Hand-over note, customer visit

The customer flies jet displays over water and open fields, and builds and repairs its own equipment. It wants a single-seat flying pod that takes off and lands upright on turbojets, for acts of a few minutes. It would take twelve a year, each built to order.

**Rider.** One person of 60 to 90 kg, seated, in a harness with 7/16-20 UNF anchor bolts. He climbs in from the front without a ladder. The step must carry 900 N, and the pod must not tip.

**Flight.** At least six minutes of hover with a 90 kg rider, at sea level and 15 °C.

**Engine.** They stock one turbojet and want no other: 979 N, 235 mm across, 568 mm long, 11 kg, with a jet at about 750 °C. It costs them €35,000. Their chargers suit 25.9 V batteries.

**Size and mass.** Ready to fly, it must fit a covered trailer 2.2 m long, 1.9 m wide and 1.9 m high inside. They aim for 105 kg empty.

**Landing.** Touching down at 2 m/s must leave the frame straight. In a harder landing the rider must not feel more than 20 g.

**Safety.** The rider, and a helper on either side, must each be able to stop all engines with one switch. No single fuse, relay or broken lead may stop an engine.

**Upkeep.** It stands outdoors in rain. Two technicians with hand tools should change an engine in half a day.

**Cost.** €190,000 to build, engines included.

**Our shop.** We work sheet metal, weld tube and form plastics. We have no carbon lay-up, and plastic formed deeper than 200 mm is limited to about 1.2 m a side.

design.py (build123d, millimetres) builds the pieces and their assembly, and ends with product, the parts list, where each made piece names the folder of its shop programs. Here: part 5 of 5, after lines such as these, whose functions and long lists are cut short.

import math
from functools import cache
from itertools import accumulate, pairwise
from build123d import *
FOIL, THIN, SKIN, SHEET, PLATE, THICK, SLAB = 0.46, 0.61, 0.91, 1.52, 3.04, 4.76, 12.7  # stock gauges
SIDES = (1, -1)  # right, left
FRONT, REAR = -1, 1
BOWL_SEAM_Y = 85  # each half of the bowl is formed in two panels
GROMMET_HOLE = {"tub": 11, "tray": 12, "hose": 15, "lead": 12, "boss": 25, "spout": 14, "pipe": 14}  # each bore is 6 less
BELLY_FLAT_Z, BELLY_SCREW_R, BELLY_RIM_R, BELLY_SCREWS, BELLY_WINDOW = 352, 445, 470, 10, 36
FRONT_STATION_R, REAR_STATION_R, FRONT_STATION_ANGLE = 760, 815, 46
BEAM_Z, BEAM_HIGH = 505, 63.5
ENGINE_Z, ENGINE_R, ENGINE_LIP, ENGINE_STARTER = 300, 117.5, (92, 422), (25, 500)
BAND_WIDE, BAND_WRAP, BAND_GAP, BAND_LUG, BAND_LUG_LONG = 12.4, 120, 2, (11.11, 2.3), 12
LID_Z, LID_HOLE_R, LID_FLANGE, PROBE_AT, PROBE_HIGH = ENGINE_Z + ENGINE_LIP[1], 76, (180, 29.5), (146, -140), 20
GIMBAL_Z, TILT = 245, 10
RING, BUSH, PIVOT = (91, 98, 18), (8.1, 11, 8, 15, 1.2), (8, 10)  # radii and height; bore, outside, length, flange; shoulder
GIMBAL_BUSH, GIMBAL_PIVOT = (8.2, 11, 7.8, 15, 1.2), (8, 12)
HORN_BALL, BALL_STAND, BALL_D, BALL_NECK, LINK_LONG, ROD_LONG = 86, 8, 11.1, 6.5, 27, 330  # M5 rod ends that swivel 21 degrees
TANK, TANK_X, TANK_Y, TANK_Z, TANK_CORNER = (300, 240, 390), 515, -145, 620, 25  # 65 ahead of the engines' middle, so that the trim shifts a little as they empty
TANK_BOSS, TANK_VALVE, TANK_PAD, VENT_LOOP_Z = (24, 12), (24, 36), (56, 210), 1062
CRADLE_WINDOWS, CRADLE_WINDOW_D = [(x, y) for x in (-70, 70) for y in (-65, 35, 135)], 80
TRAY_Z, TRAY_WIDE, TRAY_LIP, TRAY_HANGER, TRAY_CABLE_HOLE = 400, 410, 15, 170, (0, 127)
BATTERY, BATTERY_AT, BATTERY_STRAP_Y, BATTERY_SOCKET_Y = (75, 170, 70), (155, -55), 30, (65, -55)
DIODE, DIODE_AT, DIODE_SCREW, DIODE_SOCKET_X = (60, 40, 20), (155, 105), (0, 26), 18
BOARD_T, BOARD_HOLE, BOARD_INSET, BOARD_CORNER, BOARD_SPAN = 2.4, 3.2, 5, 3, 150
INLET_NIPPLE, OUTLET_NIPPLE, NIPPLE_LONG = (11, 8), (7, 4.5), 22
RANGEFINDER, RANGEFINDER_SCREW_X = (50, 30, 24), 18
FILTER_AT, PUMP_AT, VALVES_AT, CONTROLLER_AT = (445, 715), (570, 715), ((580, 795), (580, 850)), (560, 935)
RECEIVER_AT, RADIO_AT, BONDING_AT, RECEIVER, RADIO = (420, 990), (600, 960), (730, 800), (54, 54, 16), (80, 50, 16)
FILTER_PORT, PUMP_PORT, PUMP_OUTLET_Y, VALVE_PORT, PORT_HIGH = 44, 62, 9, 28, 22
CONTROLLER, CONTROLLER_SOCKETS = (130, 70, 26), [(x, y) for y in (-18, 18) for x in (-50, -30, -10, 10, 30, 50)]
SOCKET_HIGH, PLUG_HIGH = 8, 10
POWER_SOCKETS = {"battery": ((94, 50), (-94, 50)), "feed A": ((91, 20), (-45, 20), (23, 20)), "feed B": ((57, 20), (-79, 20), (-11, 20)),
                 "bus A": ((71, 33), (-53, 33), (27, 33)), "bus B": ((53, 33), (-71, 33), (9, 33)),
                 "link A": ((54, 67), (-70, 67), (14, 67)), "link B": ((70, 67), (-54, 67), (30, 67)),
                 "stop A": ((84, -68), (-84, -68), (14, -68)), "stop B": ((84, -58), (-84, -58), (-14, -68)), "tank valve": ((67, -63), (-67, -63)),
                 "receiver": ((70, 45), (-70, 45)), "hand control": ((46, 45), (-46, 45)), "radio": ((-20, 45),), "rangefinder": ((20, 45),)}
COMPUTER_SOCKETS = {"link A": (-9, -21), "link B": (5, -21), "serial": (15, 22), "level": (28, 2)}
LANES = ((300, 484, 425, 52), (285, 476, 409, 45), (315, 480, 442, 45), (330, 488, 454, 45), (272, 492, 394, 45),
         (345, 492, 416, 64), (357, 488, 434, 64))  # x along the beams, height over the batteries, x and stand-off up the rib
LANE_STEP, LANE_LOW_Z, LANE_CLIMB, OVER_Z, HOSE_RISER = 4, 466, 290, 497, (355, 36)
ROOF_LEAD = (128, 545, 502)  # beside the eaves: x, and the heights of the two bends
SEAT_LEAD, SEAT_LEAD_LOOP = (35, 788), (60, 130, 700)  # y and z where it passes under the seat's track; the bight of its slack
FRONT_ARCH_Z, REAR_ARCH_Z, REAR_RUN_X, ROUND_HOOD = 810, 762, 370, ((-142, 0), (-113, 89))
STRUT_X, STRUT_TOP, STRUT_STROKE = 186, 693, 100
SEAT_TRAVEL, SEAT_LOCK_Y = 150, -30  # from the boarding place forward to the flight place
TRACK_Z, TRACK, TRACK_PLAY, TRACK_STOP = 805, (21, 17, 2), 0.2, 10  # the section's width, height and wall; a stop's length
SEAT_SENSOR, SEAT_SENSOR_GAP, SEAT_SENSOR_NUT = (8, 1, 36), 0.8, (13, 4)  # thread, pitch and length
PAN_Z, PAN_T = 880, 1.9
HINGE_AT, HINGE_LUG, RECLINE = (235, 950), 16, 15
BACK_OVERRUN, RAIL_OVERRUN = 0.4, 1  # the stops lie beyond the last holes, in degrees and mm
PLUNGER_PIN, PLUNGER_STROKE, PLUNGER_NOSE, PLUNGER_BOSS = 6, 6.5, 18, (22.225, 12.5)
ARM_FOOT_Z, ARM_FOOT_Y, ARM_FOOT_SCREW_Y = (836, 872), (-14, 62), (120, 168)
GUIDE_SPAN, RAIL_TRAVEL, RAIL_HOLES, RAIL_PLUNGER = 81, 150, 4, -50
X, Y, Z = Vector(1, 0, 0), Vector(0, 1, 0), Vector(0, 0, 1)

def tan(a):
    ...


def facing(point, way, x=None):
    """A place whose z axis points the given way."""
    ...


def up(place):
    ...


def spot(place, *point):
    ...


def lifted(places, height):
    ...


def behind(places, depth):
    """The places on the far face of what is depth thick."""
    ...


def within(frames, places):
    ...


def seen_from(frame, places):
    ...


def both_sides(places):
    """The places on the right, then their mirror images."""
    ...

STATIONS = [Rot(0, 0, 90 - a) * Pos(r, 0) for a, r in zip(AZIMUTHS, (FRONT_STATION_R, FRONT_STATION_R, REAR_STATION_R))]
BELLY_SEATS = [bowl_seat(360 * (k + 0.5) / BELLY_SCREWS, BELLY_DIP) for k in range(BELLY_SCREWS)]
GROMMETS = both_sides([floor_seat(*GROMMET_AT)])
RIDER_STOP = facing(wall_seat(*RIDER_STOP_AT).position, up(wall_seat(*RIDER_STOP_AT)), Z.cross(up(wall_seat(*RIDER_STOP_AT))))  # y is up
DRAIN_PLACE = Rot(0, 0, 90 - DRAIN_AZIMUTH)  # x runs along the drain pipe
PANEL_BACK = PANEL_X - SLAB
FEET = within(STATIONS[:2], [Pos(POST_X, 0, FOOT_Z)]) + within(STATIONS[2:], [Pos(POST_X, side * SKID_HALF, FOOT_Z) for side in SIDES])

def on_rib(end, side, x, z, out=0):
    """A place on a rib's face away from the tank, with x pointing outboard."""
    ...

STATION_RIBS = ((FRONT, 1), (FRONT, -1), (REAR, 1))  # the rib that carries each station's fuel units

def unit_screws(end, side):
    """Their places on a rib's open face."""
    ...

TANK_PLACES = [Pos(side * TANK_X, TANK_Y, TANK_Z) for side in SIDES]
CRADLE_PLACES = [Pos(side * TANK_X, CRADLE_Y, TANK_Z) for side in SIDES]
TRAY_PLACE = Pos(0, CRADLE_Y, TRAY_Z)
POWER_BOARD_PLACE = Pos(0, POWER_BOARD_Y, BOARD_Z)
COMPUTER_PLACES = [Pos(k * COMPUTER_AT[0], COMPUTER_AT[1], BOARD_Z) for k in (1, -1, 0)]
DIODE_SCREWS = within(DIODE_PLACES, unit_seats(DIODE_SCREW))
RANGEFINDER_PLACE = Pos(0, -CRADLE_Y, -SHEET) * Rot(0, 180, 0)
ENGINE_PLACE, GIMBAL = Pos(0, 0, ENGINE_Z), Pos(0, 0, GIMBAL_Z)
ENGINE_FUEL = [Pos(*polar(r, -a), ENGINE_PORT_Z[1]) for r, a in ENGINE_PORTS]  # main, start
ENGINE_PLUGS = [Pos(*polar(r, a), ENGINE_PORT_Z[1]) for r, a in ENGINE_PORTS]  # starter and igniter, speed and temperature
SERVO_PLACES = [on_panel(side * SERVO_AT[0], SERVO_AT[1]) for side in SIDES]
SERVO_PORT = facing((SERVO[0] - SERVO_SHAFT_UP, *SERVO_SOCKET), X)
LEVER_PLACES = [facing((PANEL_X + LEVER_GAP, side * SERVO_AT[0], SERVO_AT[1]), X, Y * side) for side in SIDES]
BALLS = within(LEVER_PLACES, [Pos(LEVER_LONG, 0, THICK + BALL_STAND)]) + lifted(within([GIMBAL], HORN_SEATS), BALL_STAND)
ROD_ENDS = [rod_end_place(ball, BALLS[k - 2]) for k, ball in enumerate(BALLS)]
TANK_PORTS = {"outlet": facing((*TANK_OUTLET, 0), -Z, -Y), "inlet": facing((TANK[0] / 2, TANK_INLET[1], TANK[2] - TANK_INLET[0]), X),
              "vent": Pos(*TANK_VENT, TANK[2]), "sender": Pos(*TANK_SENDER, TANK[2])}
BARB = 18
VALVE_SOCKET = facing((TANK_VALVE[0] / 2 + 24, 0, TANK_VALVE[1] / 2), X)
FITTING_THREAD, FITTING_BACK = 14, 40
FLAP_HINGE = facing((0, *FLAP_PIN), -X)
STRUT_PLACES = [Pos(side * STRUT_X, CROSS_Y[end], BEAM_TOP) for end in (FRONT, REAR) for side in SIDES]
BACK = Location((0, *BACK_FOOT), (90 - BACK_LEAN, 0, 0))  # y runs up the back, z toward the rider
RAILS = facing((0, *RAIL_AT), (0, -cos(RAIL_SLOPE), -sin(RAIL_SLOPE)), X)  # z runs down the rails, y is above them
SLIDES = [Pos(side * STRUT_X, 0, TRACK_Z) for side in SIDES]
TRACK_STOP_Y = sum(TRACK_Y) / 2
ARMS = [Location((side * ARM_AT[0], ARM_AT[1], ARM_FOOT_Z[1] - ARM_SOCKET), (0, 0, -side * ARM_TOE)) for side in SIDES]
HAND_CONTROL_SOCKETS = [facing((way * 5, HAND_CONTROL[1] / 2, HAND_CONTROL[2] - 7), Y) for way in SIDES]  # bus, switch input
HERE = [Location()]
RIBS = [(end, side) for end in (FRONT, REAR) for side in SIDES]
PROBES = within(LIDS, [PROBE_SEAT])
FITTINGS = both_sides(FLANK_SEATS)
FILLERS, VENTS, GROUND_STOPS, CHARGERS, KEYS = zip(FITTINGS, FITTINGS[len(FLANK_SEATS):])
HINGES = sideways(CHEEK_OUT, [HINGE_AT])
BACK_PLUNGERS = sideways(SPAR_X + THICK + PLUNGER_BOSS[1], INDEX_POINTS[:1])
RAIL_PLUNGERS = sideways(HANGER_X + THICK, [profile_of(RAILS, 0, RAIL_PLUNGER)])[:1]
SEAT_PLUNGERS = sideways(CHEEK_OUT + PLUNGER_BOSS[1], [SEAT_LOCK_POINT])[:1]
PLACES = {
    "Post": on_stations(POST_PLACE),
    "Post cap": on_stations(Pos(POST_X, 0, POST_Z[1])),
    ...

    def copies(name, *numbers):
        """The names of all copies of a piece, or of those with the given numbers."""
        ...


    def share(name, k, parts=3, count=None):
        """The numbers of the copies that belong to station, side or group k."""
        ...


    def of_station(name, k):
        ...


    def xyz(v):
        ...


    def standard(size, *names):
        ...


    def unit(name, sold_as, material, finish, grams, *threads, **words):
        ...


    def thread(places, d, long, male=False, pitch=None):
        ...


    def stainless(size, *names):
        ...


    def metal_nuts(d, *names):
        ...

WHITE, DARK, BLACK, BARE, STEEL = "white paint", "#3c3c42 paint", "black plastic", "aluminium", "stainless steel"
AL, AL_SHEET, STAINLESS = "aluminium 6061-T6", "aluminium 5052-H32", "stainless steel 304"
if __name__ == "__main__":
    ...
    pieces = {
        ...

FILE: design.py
        **{name: words for kind in ("hose", "lead", "boss", "spout", "pipe") for name, words in unit(
            f"{kind.capitalize()} grommet", f"FKM grommet {GROMMET_HOLE[kind]}, bore {GROMMET_HOLE[kind] - 6}", "rubber FKM", "black rubber", 1.5).items()},
        **unit("Pan edging", "push-on edge trim, 11 mm bead", "rubber EPDM", "white plastic", 90),
        **unit("Footplate edging", "push-on edge trim, 7 mm bead", "rubber EPDM", "black rubber", 28),
        **unit("Rim plug", "rubber tube end plug 19 mm", "rubber EPDM", "white plastic", 3),
        **unit("Lever washer", "large washer ISO 7093 M4", STAINLESS, STEEL, 1),
        **{pin: unit(pin, f"shoulder screw ISO 7379 {d} x {long}, M6", STAINLESS, STEEL, 12, thread(HERE, 6, 11, True))[pin]
           for pin, (d, long) in (("Outer pivot", GIMBAL_PIVOT), ("Inner pivot", GIMBAL_PIVOT), ("Hinge pin", PIVOT), ("Stop screw", PIVOT))},
        **standard("ISO4762 M5x10", "Armrest screw", "Bar screw"),
        **stainless("ISO4762 M5x10", "Band screw", "Foot screw"),
        **stainless("ISO4762 M5x12", "Flange screw"),
        **stainless("ISO4762 M5x18", "Saddle screw"),
        **stainless("ISO4762 M5x25", "Horn bolt"),
        **stainless("ISO4762 M5x30", "Link bolt"),
        **stainless("ISO4762 M6x35", "Band bolt"),
        **stainless("ISO4762 M6x55", "Leg bolt"),
        **stainless("ISO7380 M3x8", "Screen screw"),
        **stainless("ISO2338 6x24", "Engine dowel"),
        **stainless("ISO4035 M12x1.5", "Detector nut"),
        **metal_nuts(5, "Link nut"),
        **metal_nuts(6, "Band nut", "Leg nut", "Outer pivot nut", "Inner pivot nut"),
        **standard("ISO4762 M5x12", "Servo screw"),
        **standard("ISO4762 M6x16", "Arm foot screw"),
        **standard("ISO4762 M6x50", "Beam bolt"),
        **standard("ISO4762 M6x55", "Rear beam bolt"),
        **standard("ISO4762 M8x12", "Panel bolt"),
        **standard("ISO4762 M8x20", "Seat bolt"),
        **standard("ISO7380 M3x8", "Board screw"),
        **standard("ISO7380 M4x8", "Hood screw", "Housing screw", "Unit screw", "Tray screw", "Roof screw", "Bonding screw"),
        **standard("ISO7380 M4x10", "Lever screw", "Cowl screw"),
        **standard("ISO7380 M4x12", "Header screw", "Control screw"),
        **standard("ISO7380 M5x10", "Cradle screw", "Bearer screw"),
        **standard("ISO7380 M5x12", "Guide screw", "Footplate screw"),
        **standard("ISO10511 M4", "Header nut"),
        **standard("ISO7040 M6", "Beam nut", "Track nut"),
        **standard("ISO4035 M5", "Rod nut"),
        **standard("ISO4035 M6", "Hinge nut", "Stop nut"),
        **standard("ISO4035 M20x1.5", "Strut nut"),
        **standard("CLINCH M4", "Cowl nut", "Unit nut", "Bonding nut"),
        **standard("CLINCH M5", "Rib nut", "Cradle nut", "Bearer nut"),
        **standard("STANDOFF M3x8", "Standoff"),
        **standard("INSERT M5x8", "Cleat insert", "Armrest insert"),

        **standard("ISO2338 6x16", "Panel dowel"),
        **standard("ISO2338 5x30", "Rail pin"),
        **standard(f"ROD M5x{ROD_LONG}", "Push rod"),
    }

    # ------------------------------------------------------------ bodies and joints
    STATION_NAMES, SIDE_NAMES = ("right", "left", "rear"), ("right", "left")
    RIB_NAMES = [f"{end} rib {side}-1" for end in ("Front", "Rear") for side in SIDE_NAMES]
    BOWL_NAMES = [f"{end} bowl {side}-1" for end in ("Front", "Rear") for side in SIDE_NAMES]
    COWLS = {"Front cowl-1": (1, 2, 3), "Front cowl-2": (4, 5, 6), "Rear cowl-1": range(7, 14)}  # with the numbers of their nuts
    BAY_SEALS, SIDE_BARS = ("Front bay seal-1", "Front bay seal-2", "Rear bay seal-1"), ("Side bar-1", "Side bar left-1")
    STRUTS = [[f"{part}-{n}" for part in parts] for parts in (("Front strut body", "Front strut rod"), ("Strut body", "Strut rod")) for n in (1, 2)]
    TRACKS, RUNNERS = ([f"Seat {part} {side}-1" for side in SIDE_NAMES] for part in ("track", "runner"))
    TANK_PAD_NAMES = copies("Tank pad") + copies("Tank chock")
    CLEAT_NAMES = copies("Front cleat", 1, 2) + copies("Rear cleat", 1, 2, 3, 4)
    every = lambda *names: [c for name in names for c in copies(name)]
    bodies = {
        "frame": ["Post-1"],
        "tracks": [*TRACKS, *[rod for _, rod in STRUTS], *copies("Track nut")],
        "seat": [*RUNNERS, "Seat pan-1", "Pan edging-1", "Hanger tie-1", "Plunger-3", *copies("Plunger boss", 3, 4), "Seat plunger-1", "Seat sensor-1", "Sensor nut-1",
                 *copies("Rail guide", 1, 2), *SIDE_BARS, *[f"{part} {side}-1" for part in ("Arm foot", "Armrest") for side in SIDE_NAMES],
                 *every("Seat bolt", "Seat cheek", "Seat tube", "Hinge pin", "Hinge nut", "Arm foot screw", "Bar screw", "Bar cap", "Armrest screw", "Hanger",
                        "Armrest insert", "Rail bush", "Guide screw", "Rivet nut", "Hand control", "Control screw")],
        "back": ["Backrest-1", "Back rim-1", "Headrest-1", *every("Rim plug", "Back spar", "Back rib", "Hinge bush", "Stop screw", "Stop nut"),
                 *copies("Plunger", 1, 2), *copies("Plunger boss", 1, 2)],
        "footrest": ["Footplate-1", "Footplate edging-1", "Rail tie-1", *every("Foot crosspiece", "Rail", "Rail pin", "Foot rib", "Foot bar", "Footplate screw")],
        "footrest catch": ["Plunger pin-3"],
        "seat catch": ["Seat plunger pin-1"],
        "stop flap": ["Stop flap-1"],
        **{f"{side} back catch": [f"Plunger pin-{k + 1}"] for k, side in enumerate(SIDE_NAMES)},
    }

    def joint(name, kind, on, moves, place, travel=None, **words):
        """A joint along or about a place's z axis."""
        return {"name": name, "type": kind, "on": on, "moves": moves, "at": xyz(place.position), "axis": xyz(up(place)), **({"range": travel} if travel else {}), **words}

    PULLED = {f"{side} back catch": PLUNGER_STROKE for side in SIDE_NAMES}
    BACK_RANGE, RAIL_RANGE = [-BACK_OVERRUN, RECLINE + BACK_OVERRUN], [-RAIL_TRAVEL - RAIL_OVERRUN, RAIL_OVERRUN]
    SEAT_RANGE = [-RAIL_OVERRUN, SEAT_TRAVEL + RAIL_OVERRUN]
    joints = [
        joint("seat stroke", "slide", "frame", "tracks", STRUT_PLACES[0], [-STRUT_STROKE, 0], holds_by=["Strut body-1", "Strut rod-1"]),
        joint("seat slide", "slide", "tracks", "seat", SLIDES[0] * facing((0, TRACK_STOP_Y, TRACK[1] / 2), -Y), SEAT_RANGE, after={"seat catch": PLUNGER_STROKE},
              holds_by=["Seat plunger pin-1", TRACKS[0]]),
        joint("seat catch", "slide", "seat", "seat catch", SEAT_PLUNGERS[0], [0, PLUNGER_STROKE]),
        joint("recline", "hinge", "seat", "back", HINGES[0], BACK_RANGE, after=PULLED, holds_by=["Plunger pin-1", "Seat cheek-1"]),
        joint("footrest", "slide", "seat", "footrest", RAILS, RAIL_RANGE, after={"footrest catch": PLUNGER_STROKE}, holds_by=["Plunger pin-3", "Rail-1"]),
        joint("footrest catch", "slide", "seat", "footrest catch", RAIL_PLUNGERS[0], [0, PLUNGER_STROKE]),
        joint("stop flap", "hinge", "frame", "stop flap", RIDER_STOP * FLAP_HINGE, [0, 90], holds_by="hand"),
        *[joint(name, "slide", "back", name, place, [0, PLUNGER_STROKE]) for name, place in zip(PULLED, BACK_PLUNGERS)],
    ]
    stops = [{"joint": "recline", "at": at, "between": ["Stop screw-1", "Seat cheek-1"]} for at in BACK_RANGE] + [
        {"joint": "footrest", "at": RAIL_RANGE[1], "between": ["Rail tie-1", "Rail bush-3"]}, {"joint": "footrest", "at": RAIL_RANGE[0], "between": ["Rail tie-1", "Hanger tie-1"]},
        *[{"joint": "seat stroke", "at": at, "between": ["Strut rod-1", "Strut body-1"]} for at in (-STRUT_STROKE, 0)],
        *[{"joint": "seat slide", "at": at, "between": [RUNNERS[0], TRACKS[0]]} for at in SEAT_RANGE], {"joint": "stop flap", "at": 0, "between": ["Stop flap-1", "Rider stop-1"]}]
    loops, drives = [], []
    for k, (name, station) in enumerate(zip(STATION_NAMES, STATIONS)):
        n, outer, inner = k + 1, f"{name} outer tilt", f"{name} inner tilt"
        bodies[f"{name} rotor"] = [f"Turbojet rotor-{n}"]
        bodies[f"{name} ring"] = [f"Gimbal ring-{n}", *of_station("Gimbal bush", k)]
        bodies[f"{name} nozzle"] = [f"Nozzle-{n}", f"Nozzle cradle-{n}", *of_station("Inner pivot", k), *of_station("Inner pivot nut", k),
                                    *of_station("Inner shim", k), *of_station("Horn bolt", k), *[c for part in ("Rod end ball", "Link nut") for c in of_station(part, k)[2:]]]
        joints += [joint(f"{name} turbine", "hinge", "frame", f"{name} rotor", station * ENGINE_PLACE),
                   joint(outer, "hinge", "frame", f"{name} ring", station * GIMBAL * facing((0, 0, 0), X), [-TILT, TILT]),
                   joint(inner, "hinge", f"{name} ring", f"{name} nozzle", station * GIMBAL * facing((0, 0, 0), Y), [-TILT, TILT])]
        for j, letter in enumerate("AB"):
            lever, rod, m, top = f"{name} lever {letter}", f"{name} rod {letter}", 2 * k + j + 1, 4 * k + j + 1
            bodies[lever] = [f"{part}-{m}" for part in ("Servo output", "Servo lever", "Lever washer", "Lever screw", "Link bolt")] + [
                f"{part}-{top}" for part in ("Rod end ball", "Link nut")]
            bodies[rod] = [f"Push rod-{m}", *copies("Rod end", top, top + 2), *copies("Rod nut", top, top + 2)]
            joints += [joint(lever, "hinge", "frame", lever, station * LEVER_PLACES[j]), joint(rod, "ball", lever, rod, station * ROD_ENDS[j])]
            loops.append({"type": "ball", "between": [rod, f"{name} nozzle"], "at": xyz((station * BALLS[j + 2]).position), "axis": xyz(up(station * BALLS[j + 2]))})
        # Both servos push for either tilt, together for the inner and against each other for the outer; each tilt names one of them
        drives += [{"joint": f"{name} turbine", "by": [f"Turbojet case-{n}", f"Turbojet rotor-{n}"], "rated": 35, "peak": 48, "speed": 61500 * 6},
                   *[{"joint": a, "by": [f"Servo case-{2 * k + j + 1}", f"Servo output-{2 * k + j + 1}"], "rated": 10, "peak": 20, "speed": 150, "with": b}
                     for j, (a, b) in enumerate(((outer, inner), (inner, outer)))]]

    # ------------------------------------------------------------ joins; all welds are TIG
    # A nozzle seal is spot-welded; the bowl and its window are bonded with adhesives for 200 C, and seals and mats at the engines with firewall sealant
    # The sleeves are welded into chamfers, and their welds dressed flush; the chamfers are not drawn
    # A screw without a lock nut has a locking patch, or safety wire on the engines and feet; neither is drawn
    def join(kind, one, others):
        return [[one, other, kind] for other in others]

    UNIT_NUMBERS = [range(a + 1, b + 1) for a, b in pairwise(accumulate([0, *[len(unit_screws(*rib)) for rib in RIBS], len(DIODE_SCREWS)]))]  # on each rib, then on the tray
    BELLY_NUTS, HATCH_NUTS = range(1, BELLY_SCREWS + 1), range(BELLY_SCREWS + 1, len(PLACES["Anchor nut"]) + 1)
    HEADER_END_NAMES, OUTLET_NUMBERS = ("Header end-1", "Header end left-1"), ((1, 2), (3,))
    TAPED = {"Side tape right-1": BOWL_NAMES[::2], "Side tape left-1": BOWL_NAMES[1::2], "Front tape-1": BOWL_NAMES[:2], "Rear tape-1": BOWL_NAMES[2:], "Rim tape-1": BOWL_NAMES[2:],
             "Tub tape-1": ["Front tub-1", "Rear tub-1"]}
    joins = [
        *[j for n in (1, 2, 3) for j in (
            *join("weld", f"Post-{n}", [f"Post cap-{n}", f"Post foot-{n}", f"Post doubler-{n}"]), [f"Post foot-{n}", f"Leg socket-{n}", "weld"],
            [f"Leg-{n}", f"Leg sleeve-{n}", "weld"], [f"Nozzle seal-{n}", f"Tail pipe-{n}", "weld"], *join("press", f"Engine panel-{n}", of_station("Panel dowel", n - 1)),
            [f"Saddle-{2 * n}", f"Engine dowel-{n}", "press"], *join("press", f"Gimbal ring-{n}", of_station("Gimbal bush", n - 1)),
            [f"Nozzle-{n}", f"Nozzle cradle-{n}", "weld"], *join("weld", f"Intake screen-{n}", [f"Fire lid-{n}", f"Screen top-{n}"]),
            *join("press", f"Fire lid-{n}", of_station("Hose grommet", n - 1) + of_station("Lead grommet", n - 1)),
            [f"Fire lid-{n}", f"Hood gasket-{n}", "glue"], [f"Engine panel-{n}", f"Panel mat-{n}", "glue"])],
        *[j for seal, bowls in zip(BAY_SEALS, (BOWL_NAMES[:1], BOWL_NAMES[1:2], BOWL_NAMES[2:])) for j in join("glue", seal, bowls)],
        *join("weld", "Rear housing-1", copies("Housing tab")),
        *[j for k, rib in enumerate(RIB_NAMES) for j in (
            *join("press", rib, copies("Rib nut", *share("Rib nut", k, 4))), *join("press", rib, copies("Unit nut", *UNIT_NUMBERS[k])),
            *join("press", rib, copies("Bearer nut", *share("Bearer nut", k, 4))), *join("glue", rib, ["Front tub-1" if k < 2 else "Rear tub-1", TANK_PAD_NAMES[k]]))],
        *[j for k, end in enumerate(("Front", "Rear")) for sleeve in ("Beam sleeve", "Strut sleeve") for j in join("weld", f"{end} cross beam-1", copies(sleeve, *share(sleeve, k, 2)))],
        *[[band, lug, "weld"] for band, lug in zip(copies("Band"), copies("Band lug"))],
        *[[BOWL_NAMES[a], BOWL_NAMES[b], "glue"] for a, b in ((0, 1), (2, 3), (0, 2), (1, 3))],
        *[[f"Anchor nut-{n + 1}", BOWL_NAMES[2 * (p.position.Y > BOWL_SEAM_Y) + (p.position.X < 0)], "glue"] for n, p in enumerate(BELLY_SEATS)],
        *[j for n, (cleat, bowl) in enumerate(zip(CLEAT_NAMES, (0, 1, 2, 2, 3, 3))) for j in ([cleat, BOWL_NAMES[bowl], "glue"], [cleat, f"Cleat insert-{n + 1}", "press"])],
        *[j for tape, panels in TAPED.items() for j in join("glue", tape, panels)], *join("glue", "Belly pan-1", ["Belly blanket-1", "Belly window-1"]),
        *join("glue", "Front tub-1", [*BOWL_NAMES[:2], "Rear tub-1", "Floor core-1", "Hatch gasket-1", *copies("Anchor nut", *HATCH_NUTS), *copies("Strut collar", 1, 2)]),
        *join("glue", "Rear tub-1", ["Rear panel-1", *copies("Strut collar", 3, 4)]), *join("press", "Front tub-1", copies("Tub grommet")),
        *join("press", "Drip tray-1", ["Boss grommet-1", "Pipe grommet-1"]), *join("press", "Belly pan-1", copies("Spout grommet", 1, 2)),
        *join("weld", "Pipe stay-1", ["Belly pan-1", "Drain pipe-1"]),
        *[j for cowl, nuts in COWLS.items() for j in join("press", cowl, copies("Cowl nut", *nuts))],
        *join("press", "Avionics tray-1", [*copies("Standoff"), *copies("Unit nut", *UNIT_NUMBERS[-1]), "Tray grommet-1"]), *join("tie", "Avionics tray-1", copies("Battery strap")),
        ["Header shell-1", "Drain boss-1", "weld"],
        *join("weld", "Seat pan-1", every("Seat cheek", "Seat tube")), ["Pan edging-1", "Seat pan-1", "glue"],
        *join("weld", "Backrest-1", ["Back rim-1", *every("Back spar", "Back rib")]), ["Headrest-1", "Backrest-1", "glue"],
        *join("press", "Back rim-1", copies("Rim plug")), *join("press", "Foot crosspiece-1", copies("Rail pin", 1, 2)), *join("press", "Foot crosspiece-2", copies("Rail pin", 3, 4)),
        *join("press", "Rail tie-1", copies("Rail pin", 5, 6)),
        *join("weld", "Footplate-1", every("Foot rib", "Foot bar")), ["Footplate edging-1", "Footplate-1", "glue"], ["Hanger-1", "Plunger boss-3", "weld"],
        ["Seat cheek-1", "Plunger boss-4", "weld"],
        *[j for k, side in enumerate(SIDE_NAMES) for n in [k + 1] for j in (
            *join("weld", f"Side beam-{n}", [f"Post doubler-{n}", "Post doubler-3", "Front cross beam-1", "Rear cross beam-1", f"Tank bearer-{n}"]),
            [f"Leg-{n}", f"Foot-{n}", "weld"], *join("weld", f"Skid arm-{n}", ["Leg-3", f"Foot-{n + 2}"]), [f"Deck {side}-1", f"Deck core {side}-1", "glue"],
            [RIB_NAMES[k], f"Bonding nut-{n}", "press"], *join("crimp", SIDE_BARS[k], copies("Rivet nut", 2 * n - 1, 2 * n)),
            *join("press", f"Tank cradle-{n}", copies("Cradle nut", *share("Cradle nut", k, 2))), *join("tie", f"Tank {side}-1", copies("Tank strap", 2 * n - 1, 2 * n)),
            *join("tie", f"Tank cradle-{n}", copies("Tank strap", 2 * n - 1, 2 * n)),
            *join("weld", HEADER_END_NAMES[k], ["Header shell-1", f"Inlet nipple-{n}", *copies("Outlet nipple", *OUTLET_NUMBERS[k])]),
            *join("weld", f"Seat cheek-{n}", copies("Seat tube")), *join("weld", f"Hanger-{n}", [*copies("Seat tube", 2, 3), "Hanger tie-1"]),
            *join("weld", f"Back spar-{n}", copies("Back rib")), [f"Back spar-{n}", f"Hinge bush-{n}", "press"], [SIDE_BARS[k], f"Bar cap-{n}", "glue"],
            *join("tie", f"Battery-{n}", copies("Battery strap", 2 * n - 1, 2 * n)), *join("press", f"Armrest {side}-1", copies("Armrest insert", *share("Armrest insert", k, 2))),
            [f"Back spar-{n}", f"Plunger boss-{n}", "weld"], *join("weld", f"Foot rib-{n}", copies("Foot bar")),
            *join("press", f"Rail guide-{n}", copies("Rail bush", 2 * n - 1, 2 * n)))],
    ]

    # ------------------------------------------------------------ order of assembly
    def put(names, way=None, travel=60, **words):
        names = [names] if isinstance(names, str) else list(names)
        return [{"put": names, **({"from": xyz(Vector(way).normalized()), "travel": travel} if way is not None else {}), **words}]

    def fit(name, numbers=None, travel=20, way=1, along_with=None):
        """Steps that bring copies in along their own axes; those that come the same way share a step."""
        ways = {}
        for n in numbers or share(name, 0, 1):
            ways.setdefault(tuple(xyz(up(PLACES[name][n - 1]) * way)), []).append(n)
        return [step for axis, ns in ways.items() for step in put(copies(name, *ns) + (copies(along_with, *ns) if along_with else []), axis, travel)]

    def aside(name, steps, *arrival, **words):
        """Builds a group on the bench, then brings it in."""
        return [{"group": name, "steps": steps}] + put("@" + name, *arrival, **words)

    HOODS = ("Front hood-1", "Front hood-2", "Rear hood-1")

    def module_steps(k):
        n, station = k + 1, STATIONS[k]
        out, across = Plane(station).x_dir, Plane(station).y_dir
        here = lambda name, travel=20, way=1: fit(name, share(name, k), travel, way)
        ring = put(f"Gimbal ring-{n}") + here("Gimbal bush", 10, -1)
        gimbal = [*put(f"Yoke-{n}"), *aside(f"ring {n}", ring, -Z, 40), *put(of_station("Outer shim", k), -Z, 30), *here("Outer pivot", 25), *here("Outer pivot nut"),
                  *aside(f"tail pipe {n}", put(f"Tail pipe-{n}") + put(f"Nozzle seal-{n}", -Z, 20), Z, 100)]
        nozzle = put(f"Nozzle cradle-{n}") + put(f"Nozzle-{n}", Z, 100) + put(of_station("Inner pivot nut", k), Z, 30)
        lid = [*put(f"Fire lid-{n}"), *put(f"Intake screen-{n}", Z), *put(f"Screen top-{n}", Z), *here("Hose grommet"), *here("Lead grommet"),
               *here("Fire detector", 40), *here("Detector nut", 40)]
        band = lambda m: aside(f"band {m}", put(f"Band-{m}") + put(f"Band lug-{m}", out), Plane(PLACES["Band"][m - 1] * Rot(0, 0, BAND_WRAP / 2)).x_dir, 150)
        steps = [
            *put(f"Engine panel-{n}"), *here("Panel dowel"), *put(f"Panel mat-{n}", out), *here("Mica washer"), *put(of_station("Saddle", k), out),
            *here("Saddle screw"), *here("Engine dowel", 26),
            *[s for m in share("Servo", k) for s in put([f"Servo case-{m}", f"Servo output-{m}"], -out)], *here("Servo screw"),
            *here("Servo lever"), *here("Lever washer"), *here("Lever screw"), *put([f"Turbojet case-{n}", f"Turbojet rotor-{n}"], out, 100),
            *[s for m in share("Band", k) for s in band(m)], *here("Band screw", 14), *here("Band bolt", 37), *here("Band nut"),
            *aside(f"lid {n}", lid, Z, 170), *here("Screen screw", 20), *put(f"Hood gasket-{n}", Z, 130), *put(HOODS[k], Z, 150),
            *aside(f"gimbal {n}", gimbal, -Z, 120), *here("Flange screw", 14),
            *aside(f"nozzle {n}", nozzle, -Z, 80), *put(of_station("Inner shim", k), -Z, 30), *here("Inner pivot", 25)]
        for j, side in enumerate(SIDES):
            ends = (4 * k + j + 1, 4 * k + j + 3)
            steps += put(f"Link nut-{ends[1]}", path=[[0, 0, 30], xyz(across * side * 150)])
            link = put(f"Push rod-{2 * k + j + 1}") + fit("Rod nut", ends, 25, -1) + fit("Rod end", ends, 25, -1, "Rod end ball")
            steps += aside(f"link {2 * k + j + 1}", link, across * side)
        return steps + here("Link bolt", 32) + here("Horn bolt", 27) + fit("Link nut", share("Link nut", k)[:2], 12)

    def rib_steps(k):
        end, side = RIBS[k]
        units = ["Radio-1"] if (end, side) not in STATION_RIBS else [c for name in ("Fuel filter", "Fuel pump", "Fuel valve", "Engine controller") for c in of_station(name, k)]
        steps = put(RIB_NAMES[k]) + fit("Rib nut", share("Rib nut", k, 4), 6) + fit("Unit nut", UNIT_NUMBERS[k]) + fit("Bearer nut", share("Bearer nut", k, 4))
        if end == FRONT:
            steps += fit("Bonding nut", [k + 1]) + fit("Bonding screw", [k + 1])
        else:
            units.append(f"Satellite receiver-{k - 1}")
        return steps + put(units, Y * end) + fit("Unit screw", UNIT_NUMBERS[k]) + put(TANK_PAD_NAMES[k], -Y * end, 20)

    def bowl_steps():
        """The four panels are bonded and taped in a jig, and then get their fittings."""
        steps = put(BOWL_NAMES[0]) + put(BOWL_NAMES[1], -X) + put(BOWL_NAMES[2], Y) + put(BOWL_NAMES[3], (-1, 1, 0))
        for tape, way in zip(TAPED, ((-1, 0, 1), (1, 0, 1), Z, Z, -Y)):
            steps += put(tape, way)
        for n, cleat in enumerate(CLEAT_NAMES, 1):
            steps += aside(f"cleat {n}", put(cleat) + fit("Cleat insert", [n]), -up(PLACES["Cleat insert"][n - 1]))
        steps += [s for name in ("Fuel coupling", "Tank vent", "Stop switch", "Charging socket", "Key switch") for s in fit(name, (1, 2), 50)]
        return steps + fit("Fitting nut", range(1, len(FITTINGS) + 1), 45) + fit("Anchor nut", BELLY_NUTS)

    def tank_steps(k):
        n = k + 1
        return (put(f"Tank cradle-{n}") + fit("Cradle nut", share("Cradle nut", k, 2)) + put(f"Tank {SIDE_NAMES[k]}-1", Z, 100) + fit("Tank valve", [n])
                + put(copies("Tank strap", 2 * n - 1, 2 * n), in_place="tied"))

    def post_steps(n):
        return put(f"Post-{n}") + put(f"Post cap-{n}", Z) + put(f"Post foot-{n}", -Z) + put(f"Leg socket-{n}", -Z) + fit("Post doubler", [n])

    def leg_steps(n):
        steps = put(f"Leg-{n}") + fit("Leg sleeve", [n], 35) + fit("Skid arm") * (n == 3)
        for foot, pad, cushion in [(n, f"Crush pad-{n}", f"Cushion-{n}")] if n < 3 else [(m + 2, f"Skid crush pad-{m}", f"Skid cushion-{m}") for m in (1, 2)]:
            steps += put(f"Foot-{foot}", -Z) + put(pad, -Z) + fit("Foot screw", share("Foot screw", foot - 1, len(FEET))) + put(cushion, -Z)
        return steps

    def header_end_steps(k):
        return put(HEADER_END_NAMES[k]) + fit("Inlet nipple", [k + 1]) + fit("Outlet nipple", OUTLET_NUMBERS[k])

    def arm_steps(k):
        n, pair = k + 1, (2 * k + 1, 2 * k + 2)
        pad = put(f"Armrest {SIDE_NAMES[k]}-1") + fit("Armrest insert", share("Armrest insert", k, 2))
        return (put(SIDE_BARS[k]) + fit("Bar cap", [n]) + fit("Rivet nut", pair) + aside(f"pad {n}", pad, Z) + fit("Armrest screw", share("Armrest screw", k, 2), 30)
                + fit("Hand control", [n]) + fit("Control screw", pair))

    header = put("Header shell-1") + put("Drain boss-1", -Z) + [s for k, side in enumerate(SIDES) for s in aside(f"header end {k + 1}", header_end_steps(k), X * side)]
    collector = [*put("Drip tray-1"), *put(["Boss grommet-1", "Pipe grommet-1"], Z, 10), *aside("header", header, Z, 200), *fit("Header screw"), *put("Drain valve-1", -Z),
                 *[s for k, side in enumerate(SIDES) for s in put(copies("Header nut", *share("Header nut", k, 2)), path=[[0, 0, 13], [side * 60, 0, 0]])]]
    avionics = [*put("Avionics tray-1"), *fit("Standoff", way=-1), *fit("Unit nut", UNIT_NUMBERS[-1]), *put("Tray grommet-1", Z, 10), *put("Rangefinder-1", -Z), *fit("Tray screw"),
                *fit("Ideal diode"), *fit("Unit screw", UNIT_NUMBERS[-1]), *put(copies("Battery"), Z, 100), *put(copies("Battery strap"), in_place="tied"),
                *put(["Power board-1", *copies("Flight computer")], Z), *fit("Board screw"),
                *put(copies("Roof post"), Z), *fit("Roof screw", (1, 2)), *put("Board roof-1", Z), *fit("Roof screw", (3, 4))]
    tub = [*put("Front tub-1"), *put("Rear tub-1", Y), *put("Tub tape-1", -Z, 400), *put("Rear panel-1", Y), *put("Floor core-1", -Z, 150), *fit("Anchor nut", HATCH_NUTS),
           *fit("Tub grommet", travel=10), *fit("Strut collar", travel=45), *put("Hatch gasket-1", Z)]
    belly = [*put("Belly pan-1"), *put("Drain pipe-1", -Z), *put("Pipe stay-1", Plane(DRAIN_PLACE).y_dir), *put(["Belly window-1", *copies("Spout grommet", 1, 2)], Z, 70),
             *put("Belly blanket-1", Z)]
    housing = put("Rear housing-1") + fit("Housing tab")
    decks = {side: put(f"Deck {side}-1") + put(f"Deck core {side}-1", -Z, 120) for side in SIDE_NAMES}
    decks["right"] += put(["Rider stop-1", "Stop flap-1"], up(RIDER_STOP), 50) + fit("Fitting nut", [len(FITTINGS) + 1], 45)
    back = [*put("Backrest-1"), *put("Back rim-1", Plane(BACK).y_dir, 100), *put(copies("Back rib"), -up(BACK)), *put(copies("Back spar"), -up(BACK), 100),
            *fit("Plunger boss", (1, 2)), *fit("Hinge bush", way=-1), *fit("Rim plug"), *put("Headrest-1", up(BACK))]
    footplate = put("Footplate-1") + put(copies("Foot bar"), -Z) + put(copies("Foot rib"), -Z) + put("Footplate edging-1", in_place="opened")
    footrest = [*put("Foot crosspiece-1"), *fit("Rail", travel=120, way=-1), *put("Foot crosspiece-2", up(RAILS), 25), *fit("Rail pin", (1, 2, 3, 4), 35, -1),
                *aside("footplate", footplate, Z), *fit("Footplate screw")]
    seat = [*put("Seat cheek-1"), *put(copies("Seat tube"), -X), *put("Seat cheek-2", -X), *put(copies("Hanger"), -Z), *put("Hanger tie-1", -Z), *fit("Plunger boss", [3], way=-1),
            *fit("Plunger boss", [4]), *put("Seat pan-1", Z), *put("Pan edging-1", in_place="opened"),
            *[s for n in (1, 2) for s in aside(f"guide {n}", put(f"Rail guide-{n}") + fit("Rail bush", (2 * n - 1, 2 * n), 25, -1), -Plane(RAILS).y_dir)],
            *fit("Guide screw"), *aside("footrest", footrest, up(RAILS), 150), *put("Rail tie-1", -up(RAILS), 25), *fit("Rail pin", (5, 6), 35, -1),
            *[s for slide in zip(TRACKS, RUNNERS) for s in put(slide, -Z)], *fit("Seat bolt", travel=25), *[s for strut in STRUTS for s in put(strut, -Z, 90)], *fit("Track nut"),
            *fit("Seat plunger", travel=30, along_with="Seat plunger pin"), *fit("Seat sensor"), *fit("Sensor nut", travel=SEAT_SENSOR[2]),
            *aside("back", back, Z, 130), *fit("Hinge pin", travel=25), *fit("Hinge nut"),
            *fit("Stop screw", travel=25), *fit("Stop nut"), *fit("Plunger", travel=30, along_with="Plunger pin"),
            *[s for k, side in enumerate(SIDES) for s in put(f"Arm foot {SIDE_NAMES[k]}-1", X * side, 100)], *fit("Arm foot screw", travel=60),
            *[s for k in (0, 1) for s in aside(f"arm {k + 1}", arm_steps(k), Z, 40)], *fit("Bar screw", travel=32)]
    # Off the dowels, down to the bowl's edge, out until the servos clear it, and down
    MODULE_WAYS = [((4, 0, 0), (0, 0, -drop), (32, 0, 0), (0, 0, -500)) for drop in (81, 81, 40)]
    order = [
        *post_steps(3), *put("Side beam-1", -Y), *put("Side beam-2", -Y),
        *[s for n in (1, 2) for s in aside(f"post {n}", post_steps(n), Plane(STATIONS[n - 1]).x_dir)],
        *put(["Front cross beam-1", "Rear cross beam-1"], Z, 80), *fit("Beam sleeve", travel=40), *fit("Strut sleeve", travel=70), *put(copies("Tank bearer"), Z),
        *aside("avionics", avionics, -Z, 100), *[s for k in range(4) for s in aside(f"rib {k + 1}", rib_steps(k), Z, 100)], *aside("collector", collector, -Z, 170),
        *fit("Beam bolt", travel=52), *fit("Rear beam bolt", travel=57), *fit("Beam nut", travel=15), *put("Tank spar-1", Y), *fit("Bearer screw"),
        *[s for k, side in enumerate(SIDES) for s in aside(f"tank {k + 1}", tank_steps(k), X * side, 500)], *fit("Cradle screw", travel=30),
        *aside("bowl", bowl_steps(), -Z, 750), *fit("Bowl screw"),
        *[s for k, station in enumerate(STATIONS) for s in aside(f"module {k + 1}", module_steps(k), path=[xyz(spot(station, *leg) - station.position) for leg in MODULE_WAYS[k]])],
        *fit("Panel bolt", travel=62),
        *[s for n, (cowl, nuts) in enumerate(COWLS.items(), 1) for s in aside(f"cowl {n}", put(cowl) + put(f"Liner-{n}", -Z, 420) + fit("Cowl nut", nuts), -Z, 600)],
        *fit("Cowl screw", travel=14), *fit("Hood screw"), *put(BAY_SEALS, in_place="opened"), *aside("housing", housing, -Z, 350), *fit("Housing screw", travel=10),
        *[s for n in (1, 2, 3) for s in aside(f"leg {n}", leg_steps(n), -Z, 180)], *fit("Leg bolt", travel=57),
        *[s for n, station in enumerate(STATIONS, 1) for s in put(f"Leg nut-{n}", path=[xyz(Plane(station).x_dir * 12), xyz(Plane(station).y_dir * 300)])],
        *aside("tub", tub, Z, 600), *put("Hatch cover-1", Z), *fit("Hatch screw"),
        *[s for side in SIDE_NAMES for s in aside(f"deck {side}", decks[side], Z)], *fit("Deck screw"),
        *aside("seat", seat, Z, 400), *fit("Strut nut"), *aside("belly", belly, -Z, 100), *fit("Belly screw"),
    ]

    # ------------------------------------------------------------ cables and hoses
    def run(d, finish, *corners, seated=0):
        """From end to end round the corners, with bends of more than three diameters; so many of its first corners move with the seat."""
        points = [Vector(c) for c in corners]
        ways = [(b - a).normalized() for a, b in pairwise(points)]
        through = [(points[0], ways[0])]
        for corner, (u, v) in zip(points[1:], pairwise(ways)):
            back = 3.4 * d * tan(u.get_angle(v) / 2)
            through += [(corner - u * back, u), (corner + v * back, v)]
        return {"d": d, "finish": finish,
                "through": [["seat" if n < 2 * seated - 1 else "frame", xyz(p), xyz(way)] for n, (p, way) in enumerate([*through, (points[-1], ways[-1])])]}

    def leave(place, straight):
        """A socket or barb, and the first corner of what leaves it."""
        return [place.position, spot(place, 0, 0, straight)]

    def rise(place, z):
        return leave(place, z - place.position.Z)

    def board_socket(board_place, at):
        return TRAY_PLACE * board_place * Pos(*at, BOARD_T + PLUG_HIGH)

    def rib_run(rib, *points):
        return [on_rib(*rib, *p).position for p in points]

    def climb(rib, lane, start):
        """From a socket on the tray over the battery, under the beams and up a rib's face."""
        x, z, u, out = LANES[lane]
        y, foot = start.position.Y + lane * LANE_STEP * (rib[0] == REAR), on_rib(*rib, u, LANE_LOW_Z, out).position
        return [*rise(start, z), (rib[1] * (x - 70), y, z), (rib[1] * x, y + rib[0] * 50, LANE_LOW_Z), (rib[1] * x, foot.Y, LANE_LOW_Z), foot, foot + Z * LANE_CLIMB]

    def to_engine(k, end, arch):
        """The last corners of a lead that comes down onto a module; those to its far side go round behind the hood, and the rear ones pass under the tub."""
        high, far = REAR_ARCH_Z + arch if k == 2 else FRONT_ARCH_Z + 3 * arch, -1 if k == 0 else 1
        x, y, _ = seen_from(STATIONS[k], [end])[0].position
        behind_hood = [spot(STATIONS[k], u, far * v, high) for u, v in ROUND_HOOD if x > PANEL_BACK and far * y > v + 20]
        return [(REAR_RUN_X + 4 * arch, REAR_STATION_R + ROUND_HOOD[0][0] - 40, high)] * (k == 2) + behind_hood + rise(end, high)[::-1]

    def through_tub(k, socket):
        """The last corners of a lead from the seat: through its grommet, down past the roof's eaves, and in to the power board."""
        x, *heights = ROOF_LEAD
        return [*[spot(GROMMETS[k], 0, 0, z) for z in (60, -45)], *[(SIDES[k] * x, socket.position.Y, z) for z in heights], *rise(socket, heights[1])[::-1]]

    def down_the_arm(k, n):
        """The first corners of a lead from one of a hand control's sockets: under the side bar, and down its upright."""
        plug = spot(PLACES["Hand control"][k] * HAND_CONTROL_SOCKETS[n], 0, 0, SOCKET_HIGH)
        upright = spot(ARMS[k], seen_from(ARMS[k], [Pos(plug)])[0].position.X, ARM_FOOT_Y[0] - 8, 0)
        return [plug, (upright.X, upright.Y, plug.Z), upright]

    LEAD, SIGNAL, EARTH, HOSE = "black silicone", "#3050a0 rubber", "#40a040 rubber", "#d8b030 rubber FKM"
    on_power = lambda kind, n: board_socket(POWER_BOARD_PLACE, POWER_SOCKETS[kind][n])
    on_computer = lambda n, kind: board_socket(COMPUTER_PLACES[n], COMPUTER_SOCKETS[kind])
    # Supply rails:
    #   Each battery is switched on by the key in its flank, and charged through the socket beside it; both share one 5 mm lead.
    #   25.9 V, 40 A from either battery, through its ideal diode (2.4 W), feeds the bus of the power board. The pod needs all three engines,
    #     so between that bus and an engine's controller no one fuse, relay, plug or lead can stop it. Every plug is latched.
    #   Stop channels A and B, fused 2 A each, run by leads of their own through one pole of all three stop switches. Each holds one 20 A relay of every station,
    #     and one tank's valve (0.25 A). A pressed switch drops both channels; a fault in one drops that one, and is reported.
    #   Feeds A and B of each station: a relay, a 20 A fuse, a plug and an 8 mm lead each. The controller joins them by diodes, and either carries the whole station:
    #     starter (12 A), igniter, both servos (3 A peak each), pump (2.5 A), both valves and the fire detector, each on a current-limited output.
    #     So a stop cuts all fuel, starters, igniters and servos, and shuts both tanks; once it is released, the controllers wait for a new start.
    #   One fuse of 1 A each, by the A links: three flight computers, two of which make 5 V for a level sender.
    #   One fuse of 1 A each, by a 5 mm lead: two hand controls, two satellite receivers with compass, the radio and the rangefinder.
    # Signals: CAN buses A and B join all three computers to all three engine controllers through the power board; a controller votes, and commands its servos.
    #   A and B share no lead and no plug, and their transceivers bear 58 V. The units are on neither: each computer has a third bus for two of them,
    #   and passes their readings on. A crushed unit lead so costs two unlike units, and a lost computer leaves two that command every engine.
    # The right stick asks for speed over the ground, the left one for climb and turn; both start buttons together start the engines, and either land button lands the pod.
    # The seat sensor (24 V, 10 mA) hangs on the left hand control's switch input, by a 3 mm lead; the right one's input is spare.
    #   The computers refuse a start, also by radio, until it finds the seat in its flight place. In the air it only warns.
    # Lamps and vibrators warn of low fuel, fire or a lost channel. The radio carries the same commands from the ground crew, and all readings to them.
    # Each controller drives starter and igniter by one 6 mm lead, reads speed and exhaust temperature by the other, and has a lead each to start valve and fire detector.
    #   Pump and main valve have two leads each, forked from one plug at each end, so that no one break stops the engine.
    # Under the fire lids, leads and hoses wear fire sleeves; they are not drawn
    # The computers' serial sockets are for service, and the third one's level input is spare.
    # Hoses have a 6 or 10 mm bore and a clamp at each end; leads and hoses are tied to beams and ribs. Clamps, ties and ring terminals are not drawn
    cables = []

    for k, rib in enumerate(STATION_RIBS):
        sockets = [on_rib(*rib, CONTROLLER_AT[0] + x, CONTROLLER_AT[1] + z, CONTROLLER[2] + SOCKET_HIGH) for x, z in CONTROLLER_SOCKETS]
        low, high = sockets[:6], sockets[6:]
        for lane, (d, finish, kind) in enumerate(((8, LEAD, "feed A"), (8, LEAD, "feed B"), (4, SIGNAL, "bus A"), (4, SIGNAL, "bus B"))):
            way_up, arch = climb(rib, lane, on_power(kind, k)), leave(high[lane], 44 + 9 * lane)
            cables.append(run(d, finish, *way_up, (way_up[-1].X, arch[1].Y, arch[1].Z), *arch[::-1]))
        engine, servos = PLACES["Turbojet"][k], within(within([STATIONS[k]], SERVO_PLACES), lifted([SERVO_PORT], SOCKET_HIGH))
        plugs = [(6, low[0], engine * ENGINE_PLUGS[k == 0]), (6, low[1], engine * ENGINE_PLUGS[k != 0]),
                 (4, low[5], PROBES[k] * Pos(0, 0, PROBE_HIGH)), (5, high[4], servos[k == 0]), (5, high[5], servos[k != 0])]
        cables += [run(d, LEAD, *leave(socket, 64), *to_engine(k, end, arch)) for (d, socket, end), arch in zip(plugs, (0, -7, 4, -11, -14))]
        for n, (at, forks) in enumerate(zip((PUMP_AT, *VALVES_AT[::-1]), ((-2.2, 2.2), (0,), (-2.2, 2.2)))):  # pump, start valve, main valve
            plug = on_rib(*rib, *at, 2 * PORT_HIGH + SOCKET_HIGH)
            cables += [run(4, LEAD, *leave(low[2 + n] * Pos(fork, 0), 42 + 8 * n), *leave(plug * Pos(fork, 0), 24 + 8 * n)[::-1]) for fork in forks]
        # Fuel runs from the header tank through filter and pump, then through the main and the start valve to the engine.
        outlet = leave(PLACES["Outlet nipple"][(0, 2, 1)[k]] * Pos(0, 0, NIPPLE_LONG), 110)
        (pump_x, pump_z), (riser_x, riser_out) = PUMP_AT, HOSE_RISER
        cables += [run(9, HOSE, *outlet, *rib_run(rib, (riser_x, outlet[0].Z + 15, riser_out), (riser_x, TANK_Z + 25, riser_out), (riser_x, pump_z, PORT_HIGH),
                                                   (FILTER_AT[0] - FILTER_PORT, pump_z, PORT_HIGH))),
                   run(9, HOSE, *rib_run(rib, (FILTER_AT[0] + FILTER_PORT, pump_z, PORT_HIGH), (pump_x - PUMP_PORT, pump_z, PORT_HIGH)))]
        for n, ((x, z), way) in enumerate(zip(VALVES_AT, SIDES)):
            turn, start_z = pump_x + PUMP_PORT + 40 + 18 * n, pump_z + way * PUMP_OUTLET_Y
            cables += [run(9, HOSE, *rib_run(rib, *[(*p, PORT_HIGH) for p in ((pump_x + PUMP_PORT, start_z), (turn, start_z), (turn, z), (x + VALVE_PORT, z))])),
                       run(9, HOSE, *rib_run(rib, (x - VALVE_PORT, z, PORT_HIGH), *[(x - VALVE_PORT - 50, z, out) for out in (PORT_HIGH, 95)]),
                           *to_engine(k, engine * ENGINE_FUEL[n], 10 * n - 3))]
        cables += [run(4, SIGNAL, *leave(on_power(link, k), 30), *leave(on_computer(k, link), 30)[::-1]) for link in ("link A", "link B")]
    for k, side in enumerate(SIDES):
        _, inlet, vent, sender = (TANK_PLACES[k] * both_sides([port])[k] for port in TANK_PORTS.values())
        filler, breather, stop, charger, key = behind([pair[k] for pair in (FILLERS, VENTS, GROUND_STOPS, CHARGERS, KEYS)], FITTING_BACK)
        header_inlet, cock = PLACES["Inlet nipple"][k] * Pos(0, 0, NIPPLE_LONG), PLACES["Tank valve"][k]
        battery, service = (PLACES["Battery"][k] * Pos(0, y, BATTERY[2] + SOCKET_HIGH) for y in BATTERY_SOCKET_Y)
        diode_in, diode_out = (PLACES["Ideal diode"][k] * Pos(way * side * DIODE_SOCKET_X, 0, DIODE[2] + SOCKET_HIGH) for way in SIDES)
        gauge, coil = rise(on_computer(k, "level"), OVER_Z), rise(on_power("tank valve", k), OVER_Z)
        window = spot(CRADLE_PLACES[k], side * CRADLE_WINDOWS[2][0], CRADLE_WINDOWS[2][1])
        flank_x, vent_mouth, neck = side * (TANK_X + TANK[0] / 2 + 18), leave(breather, 35), spot(filler, 0, 0, -22) - Y * INLET_NIPPLE[0] / 2
        # Each vent rises under the deck, far above a full tank, before it leaves the flank; each filler is bonded to the frame.
        cables += [run(15, HOSE, spot(cock, 0, 0, TANK_VALVE[1] + BARB), (cock.position.X, cock.position.Y, header_inlet.position.Z), *leave(header_inlet, 110)[::-1]),
                   run(15, HOSE, *leave(filler, 38), *leave(inlet * Pos(0, 0, BARB), 38)[::-1]),
                   run(9, HOSE, *vent_mouth, (vent_mouth[1].X, vent_mouth[1].Y, VENT_LOOP_Z), *rise(vent * Pos(0, 0, BARB), VENT_LOOP_Z)[::-1]),
                   run(3, EARTH, neck, neck - Y * 30, *leave(PLACES["Bonding nut"][k] * Pos(0, 0, 8 - SHEET), 30)[::-1]),
                   run(8, LEAD, *rise(battery, BEAM_Z + 5), *rise(diode_in, BEAM_Z + 5)[::-1]),
                   run(8, LEAD, *rise(diode_out, LANE_LOW_Z - 6), *rise(on_power("battery", k), LANE_LOW_Z - 6)[::-1]),
                   run(4, SIGNAL, *rise(sender * Pos(0, 0, 6 + SOCKET_HIGH), VENT_LOOP_Z - 15), *[(window.X, window.Y, z) for z in (VENT_LOOP_Z - 15, OVER_Z - 14)],
                       (side * TRAY_WIDE / 2, gauge[1].Y, OVER_Z), *gauge[::-1]),
                   run(4, LEAD, *leave(cock * VALVE_SOCKET * Pos(0, 0, SOCKET_HIGH), 30), (side * 400, coil[1].Y, OVER_Z), *coil[::-1]),
                   run(3, LEAD, *leave(key, 18), *leave(charger * Pos(0, 5), 18)[::-1]),
                   run(5, LEAD, *leave(charger * Pos(0, -3), 100), (flank_x, charger.position.Y, TANK_Z - 20), (side * 400, service.position.Y, OVER_Z), *rise(service, OVER_Z)[::-1])]
        for channel, way in zip("AB", SIDES):
            pole, loop = Pos(0, -3 * way) * stop, rise(on_power(f"stop {channel}", k), OVER_Z)
            cables.append(run(4, LEAD, *leave(pole, 100), (flank_x, pole.position.Y, TANK_Z - 20), (side * 400, loop[1].Y, OVER_Z), *loop[::-1]))
        # Each hand control's lead runs under its side bar and down the upright; under the seat it has a loop for the slide and the stroke.
        under_track = [(side * (STRUT_X + way * 40), *SEAT_LEAD) for way in (1, -2)]
        cables.append(run(5, SIGNAL, *down_the_arm(k, 0), *under_track, (side * SEAT_LEAD_LOOP[0], *SEAT_LEAD_LOOP[1:]), *through_tub(k, on_power("hand control", k)), seated=5))
        # The leads of the rider's stop come up the front right rib.
        pole = leave(behind([RIDER_STOP], FITTING_BACK)[0] * Pos(0, 3 * side), 16 + 18 * k)
        way_up = climb(RIBS[0], 5 + k, on_power(f"stop {'AB'[k]}", 2))
        cables.append(run(4, LEAD, *way_up, (way_up[-1].X, way_up[-1].Y, pole[1].Z), *pole[::-1]))
    cables.append(run(3, SIGNAL, *down_the_arm(1, 1), *leave(PLACES["Seat sensor"][0], 20)[::-1], seated=5))
    for kind, n, rib, lane, at, size in (("receiver", 0, (REAR, 1), 4, RECEIVER_AT, RECEIVER), ("receiver", 1, (REAR, -1), 2, RECEIVER_AT, RECEIVER),
                                         ("radio", 0, (REAR, -1), 3, RADIO_AT, RADIO)):
        way_up, plug = climb(rib, lane, on_power(kind, n)), leave(on_rib(*rib, *at, size[2] + SOCKET_HIGH), 60)
        cables.append(run(5, SIGNAL, *way_up, *plug[::-1]))
    under_tray = leave(TRAY_PLACE * RANGEFINDER_PLACE * facing((0, RANGEFINDER[1] / 2 + SOCKET_HIGH, RANGEFINDER[2] - 6), Y), 24)
    cables.append(run(5, SIGNAL, *under_tray, under_tray[1] + Z * 85, *rise(on_power("rangefinder", 0), under_tray[1].Z + 85)[::-1]))

    def tilts(outer, inner, turns):
        """All three nozzles at the given tilts, with the turbines running."""
        return {f"{name} {axis}": value for name, a, b in zip(STATION_NAMES, outer, inner) for axis, value in (("outer tilt", a), ("inner tilt", b), ("turbine", 360 * turns))}

    LEVEL = (0, 0, 0)
    product = {
        "name": "Exovolar jet flying pod",
        "yearly": 12,
        "pieces": pieces, "bodies": bodies, "joins": joins, "joints": joints, "stops": stops, "loops": loops, "drives": drives, "cables": cables, "order": order,
        "bends": [list(pair) for pair in zip(copies("Nozzle seal", 1, 2, 3), copies("Nozzle"))],
        # Each intake loses 0.85 kPa, which leaves 962 of an engine's 979 N; the three lift 255 kg with fuel and a rider of 90.
        "balances": True,
        "tools": [{"on": "Seat pan-1", "at": [0, 0, PAN_Z], "payload_kg": 90}],
        "carries": [{"on": ["Seat pan-1"], "newtons": 900}, {"on": ["Footplate-1"], "newtons": 900}],  # the rider sits, or steps in
        "show": [
            {"move": {**PULLED, "footrest catch": PLUNGER_STROKE, "seat catch": PLUNGER_STROKE}, "seconds": 0.3},
            {"move": {"recline": RECLINE, "footrest": -100, "seat slide": SEAT_TRAVEL}, "seconds": 1.2},
            {"move": {**dict.fromkeys(PULLED, 0), "footrest catch": 0, "seat catch": 0}, "seconds": 0.3},
            {"move": tilts((TILT,) * 3, LEVEL, 2), "seconds": 1},
            {"move": tilts((-TILT,) * 3, LEVEL, 5), "seconds": 1.2},
            {"move": tilts((7, -7, 0), (7, 7, -TILT), 8), "seconds": 1.2},
            {"move": tilts(LEVEL, LEVEL, 10), "seconds": 0.8},
        ],
        # As drawn, with formed skins, it weighs 120.6 kg, and 124 with leads and hoses; the lift above is reckoned with 124.
        "spec": {"grams": 105000, "volts": 25.9,
                 "loads": [{"on": "Turbojet case-1", "newtons": 979, "way": xyz(Z), "at": xyz(spot(STATIONS[0], 0, 0, ENGINE_Z))}],
                 # The compressor's air bathes each engine's case; the jet leaves at about 750 C.
                 "hot": {**dict.fromkeys(copies("Turbojet case", 1, 2, 3), 200), **dict.fromkeys([*every("Tail pipe", "Nozzle"), *copies("Nozzle seal", 1, 2, 3)], 750),
                         **dict.fromkeys(copies("Nozzle cradle"), 550), **dict.fromkeys(copies("Yoke"), 450)},
                 "flows": [{"of": "kerosene", "bar": 0.2, "bore": OUTLET_NIPPLE[1] - 0.5,
                            **{end: xyz(spot(PLACES[name][0], 0, 0, NIPPLE_LONG - 2)) for end, name in (("in", "Inlet nipple"), ("out", "Outlet nipple"))}}]},
    }
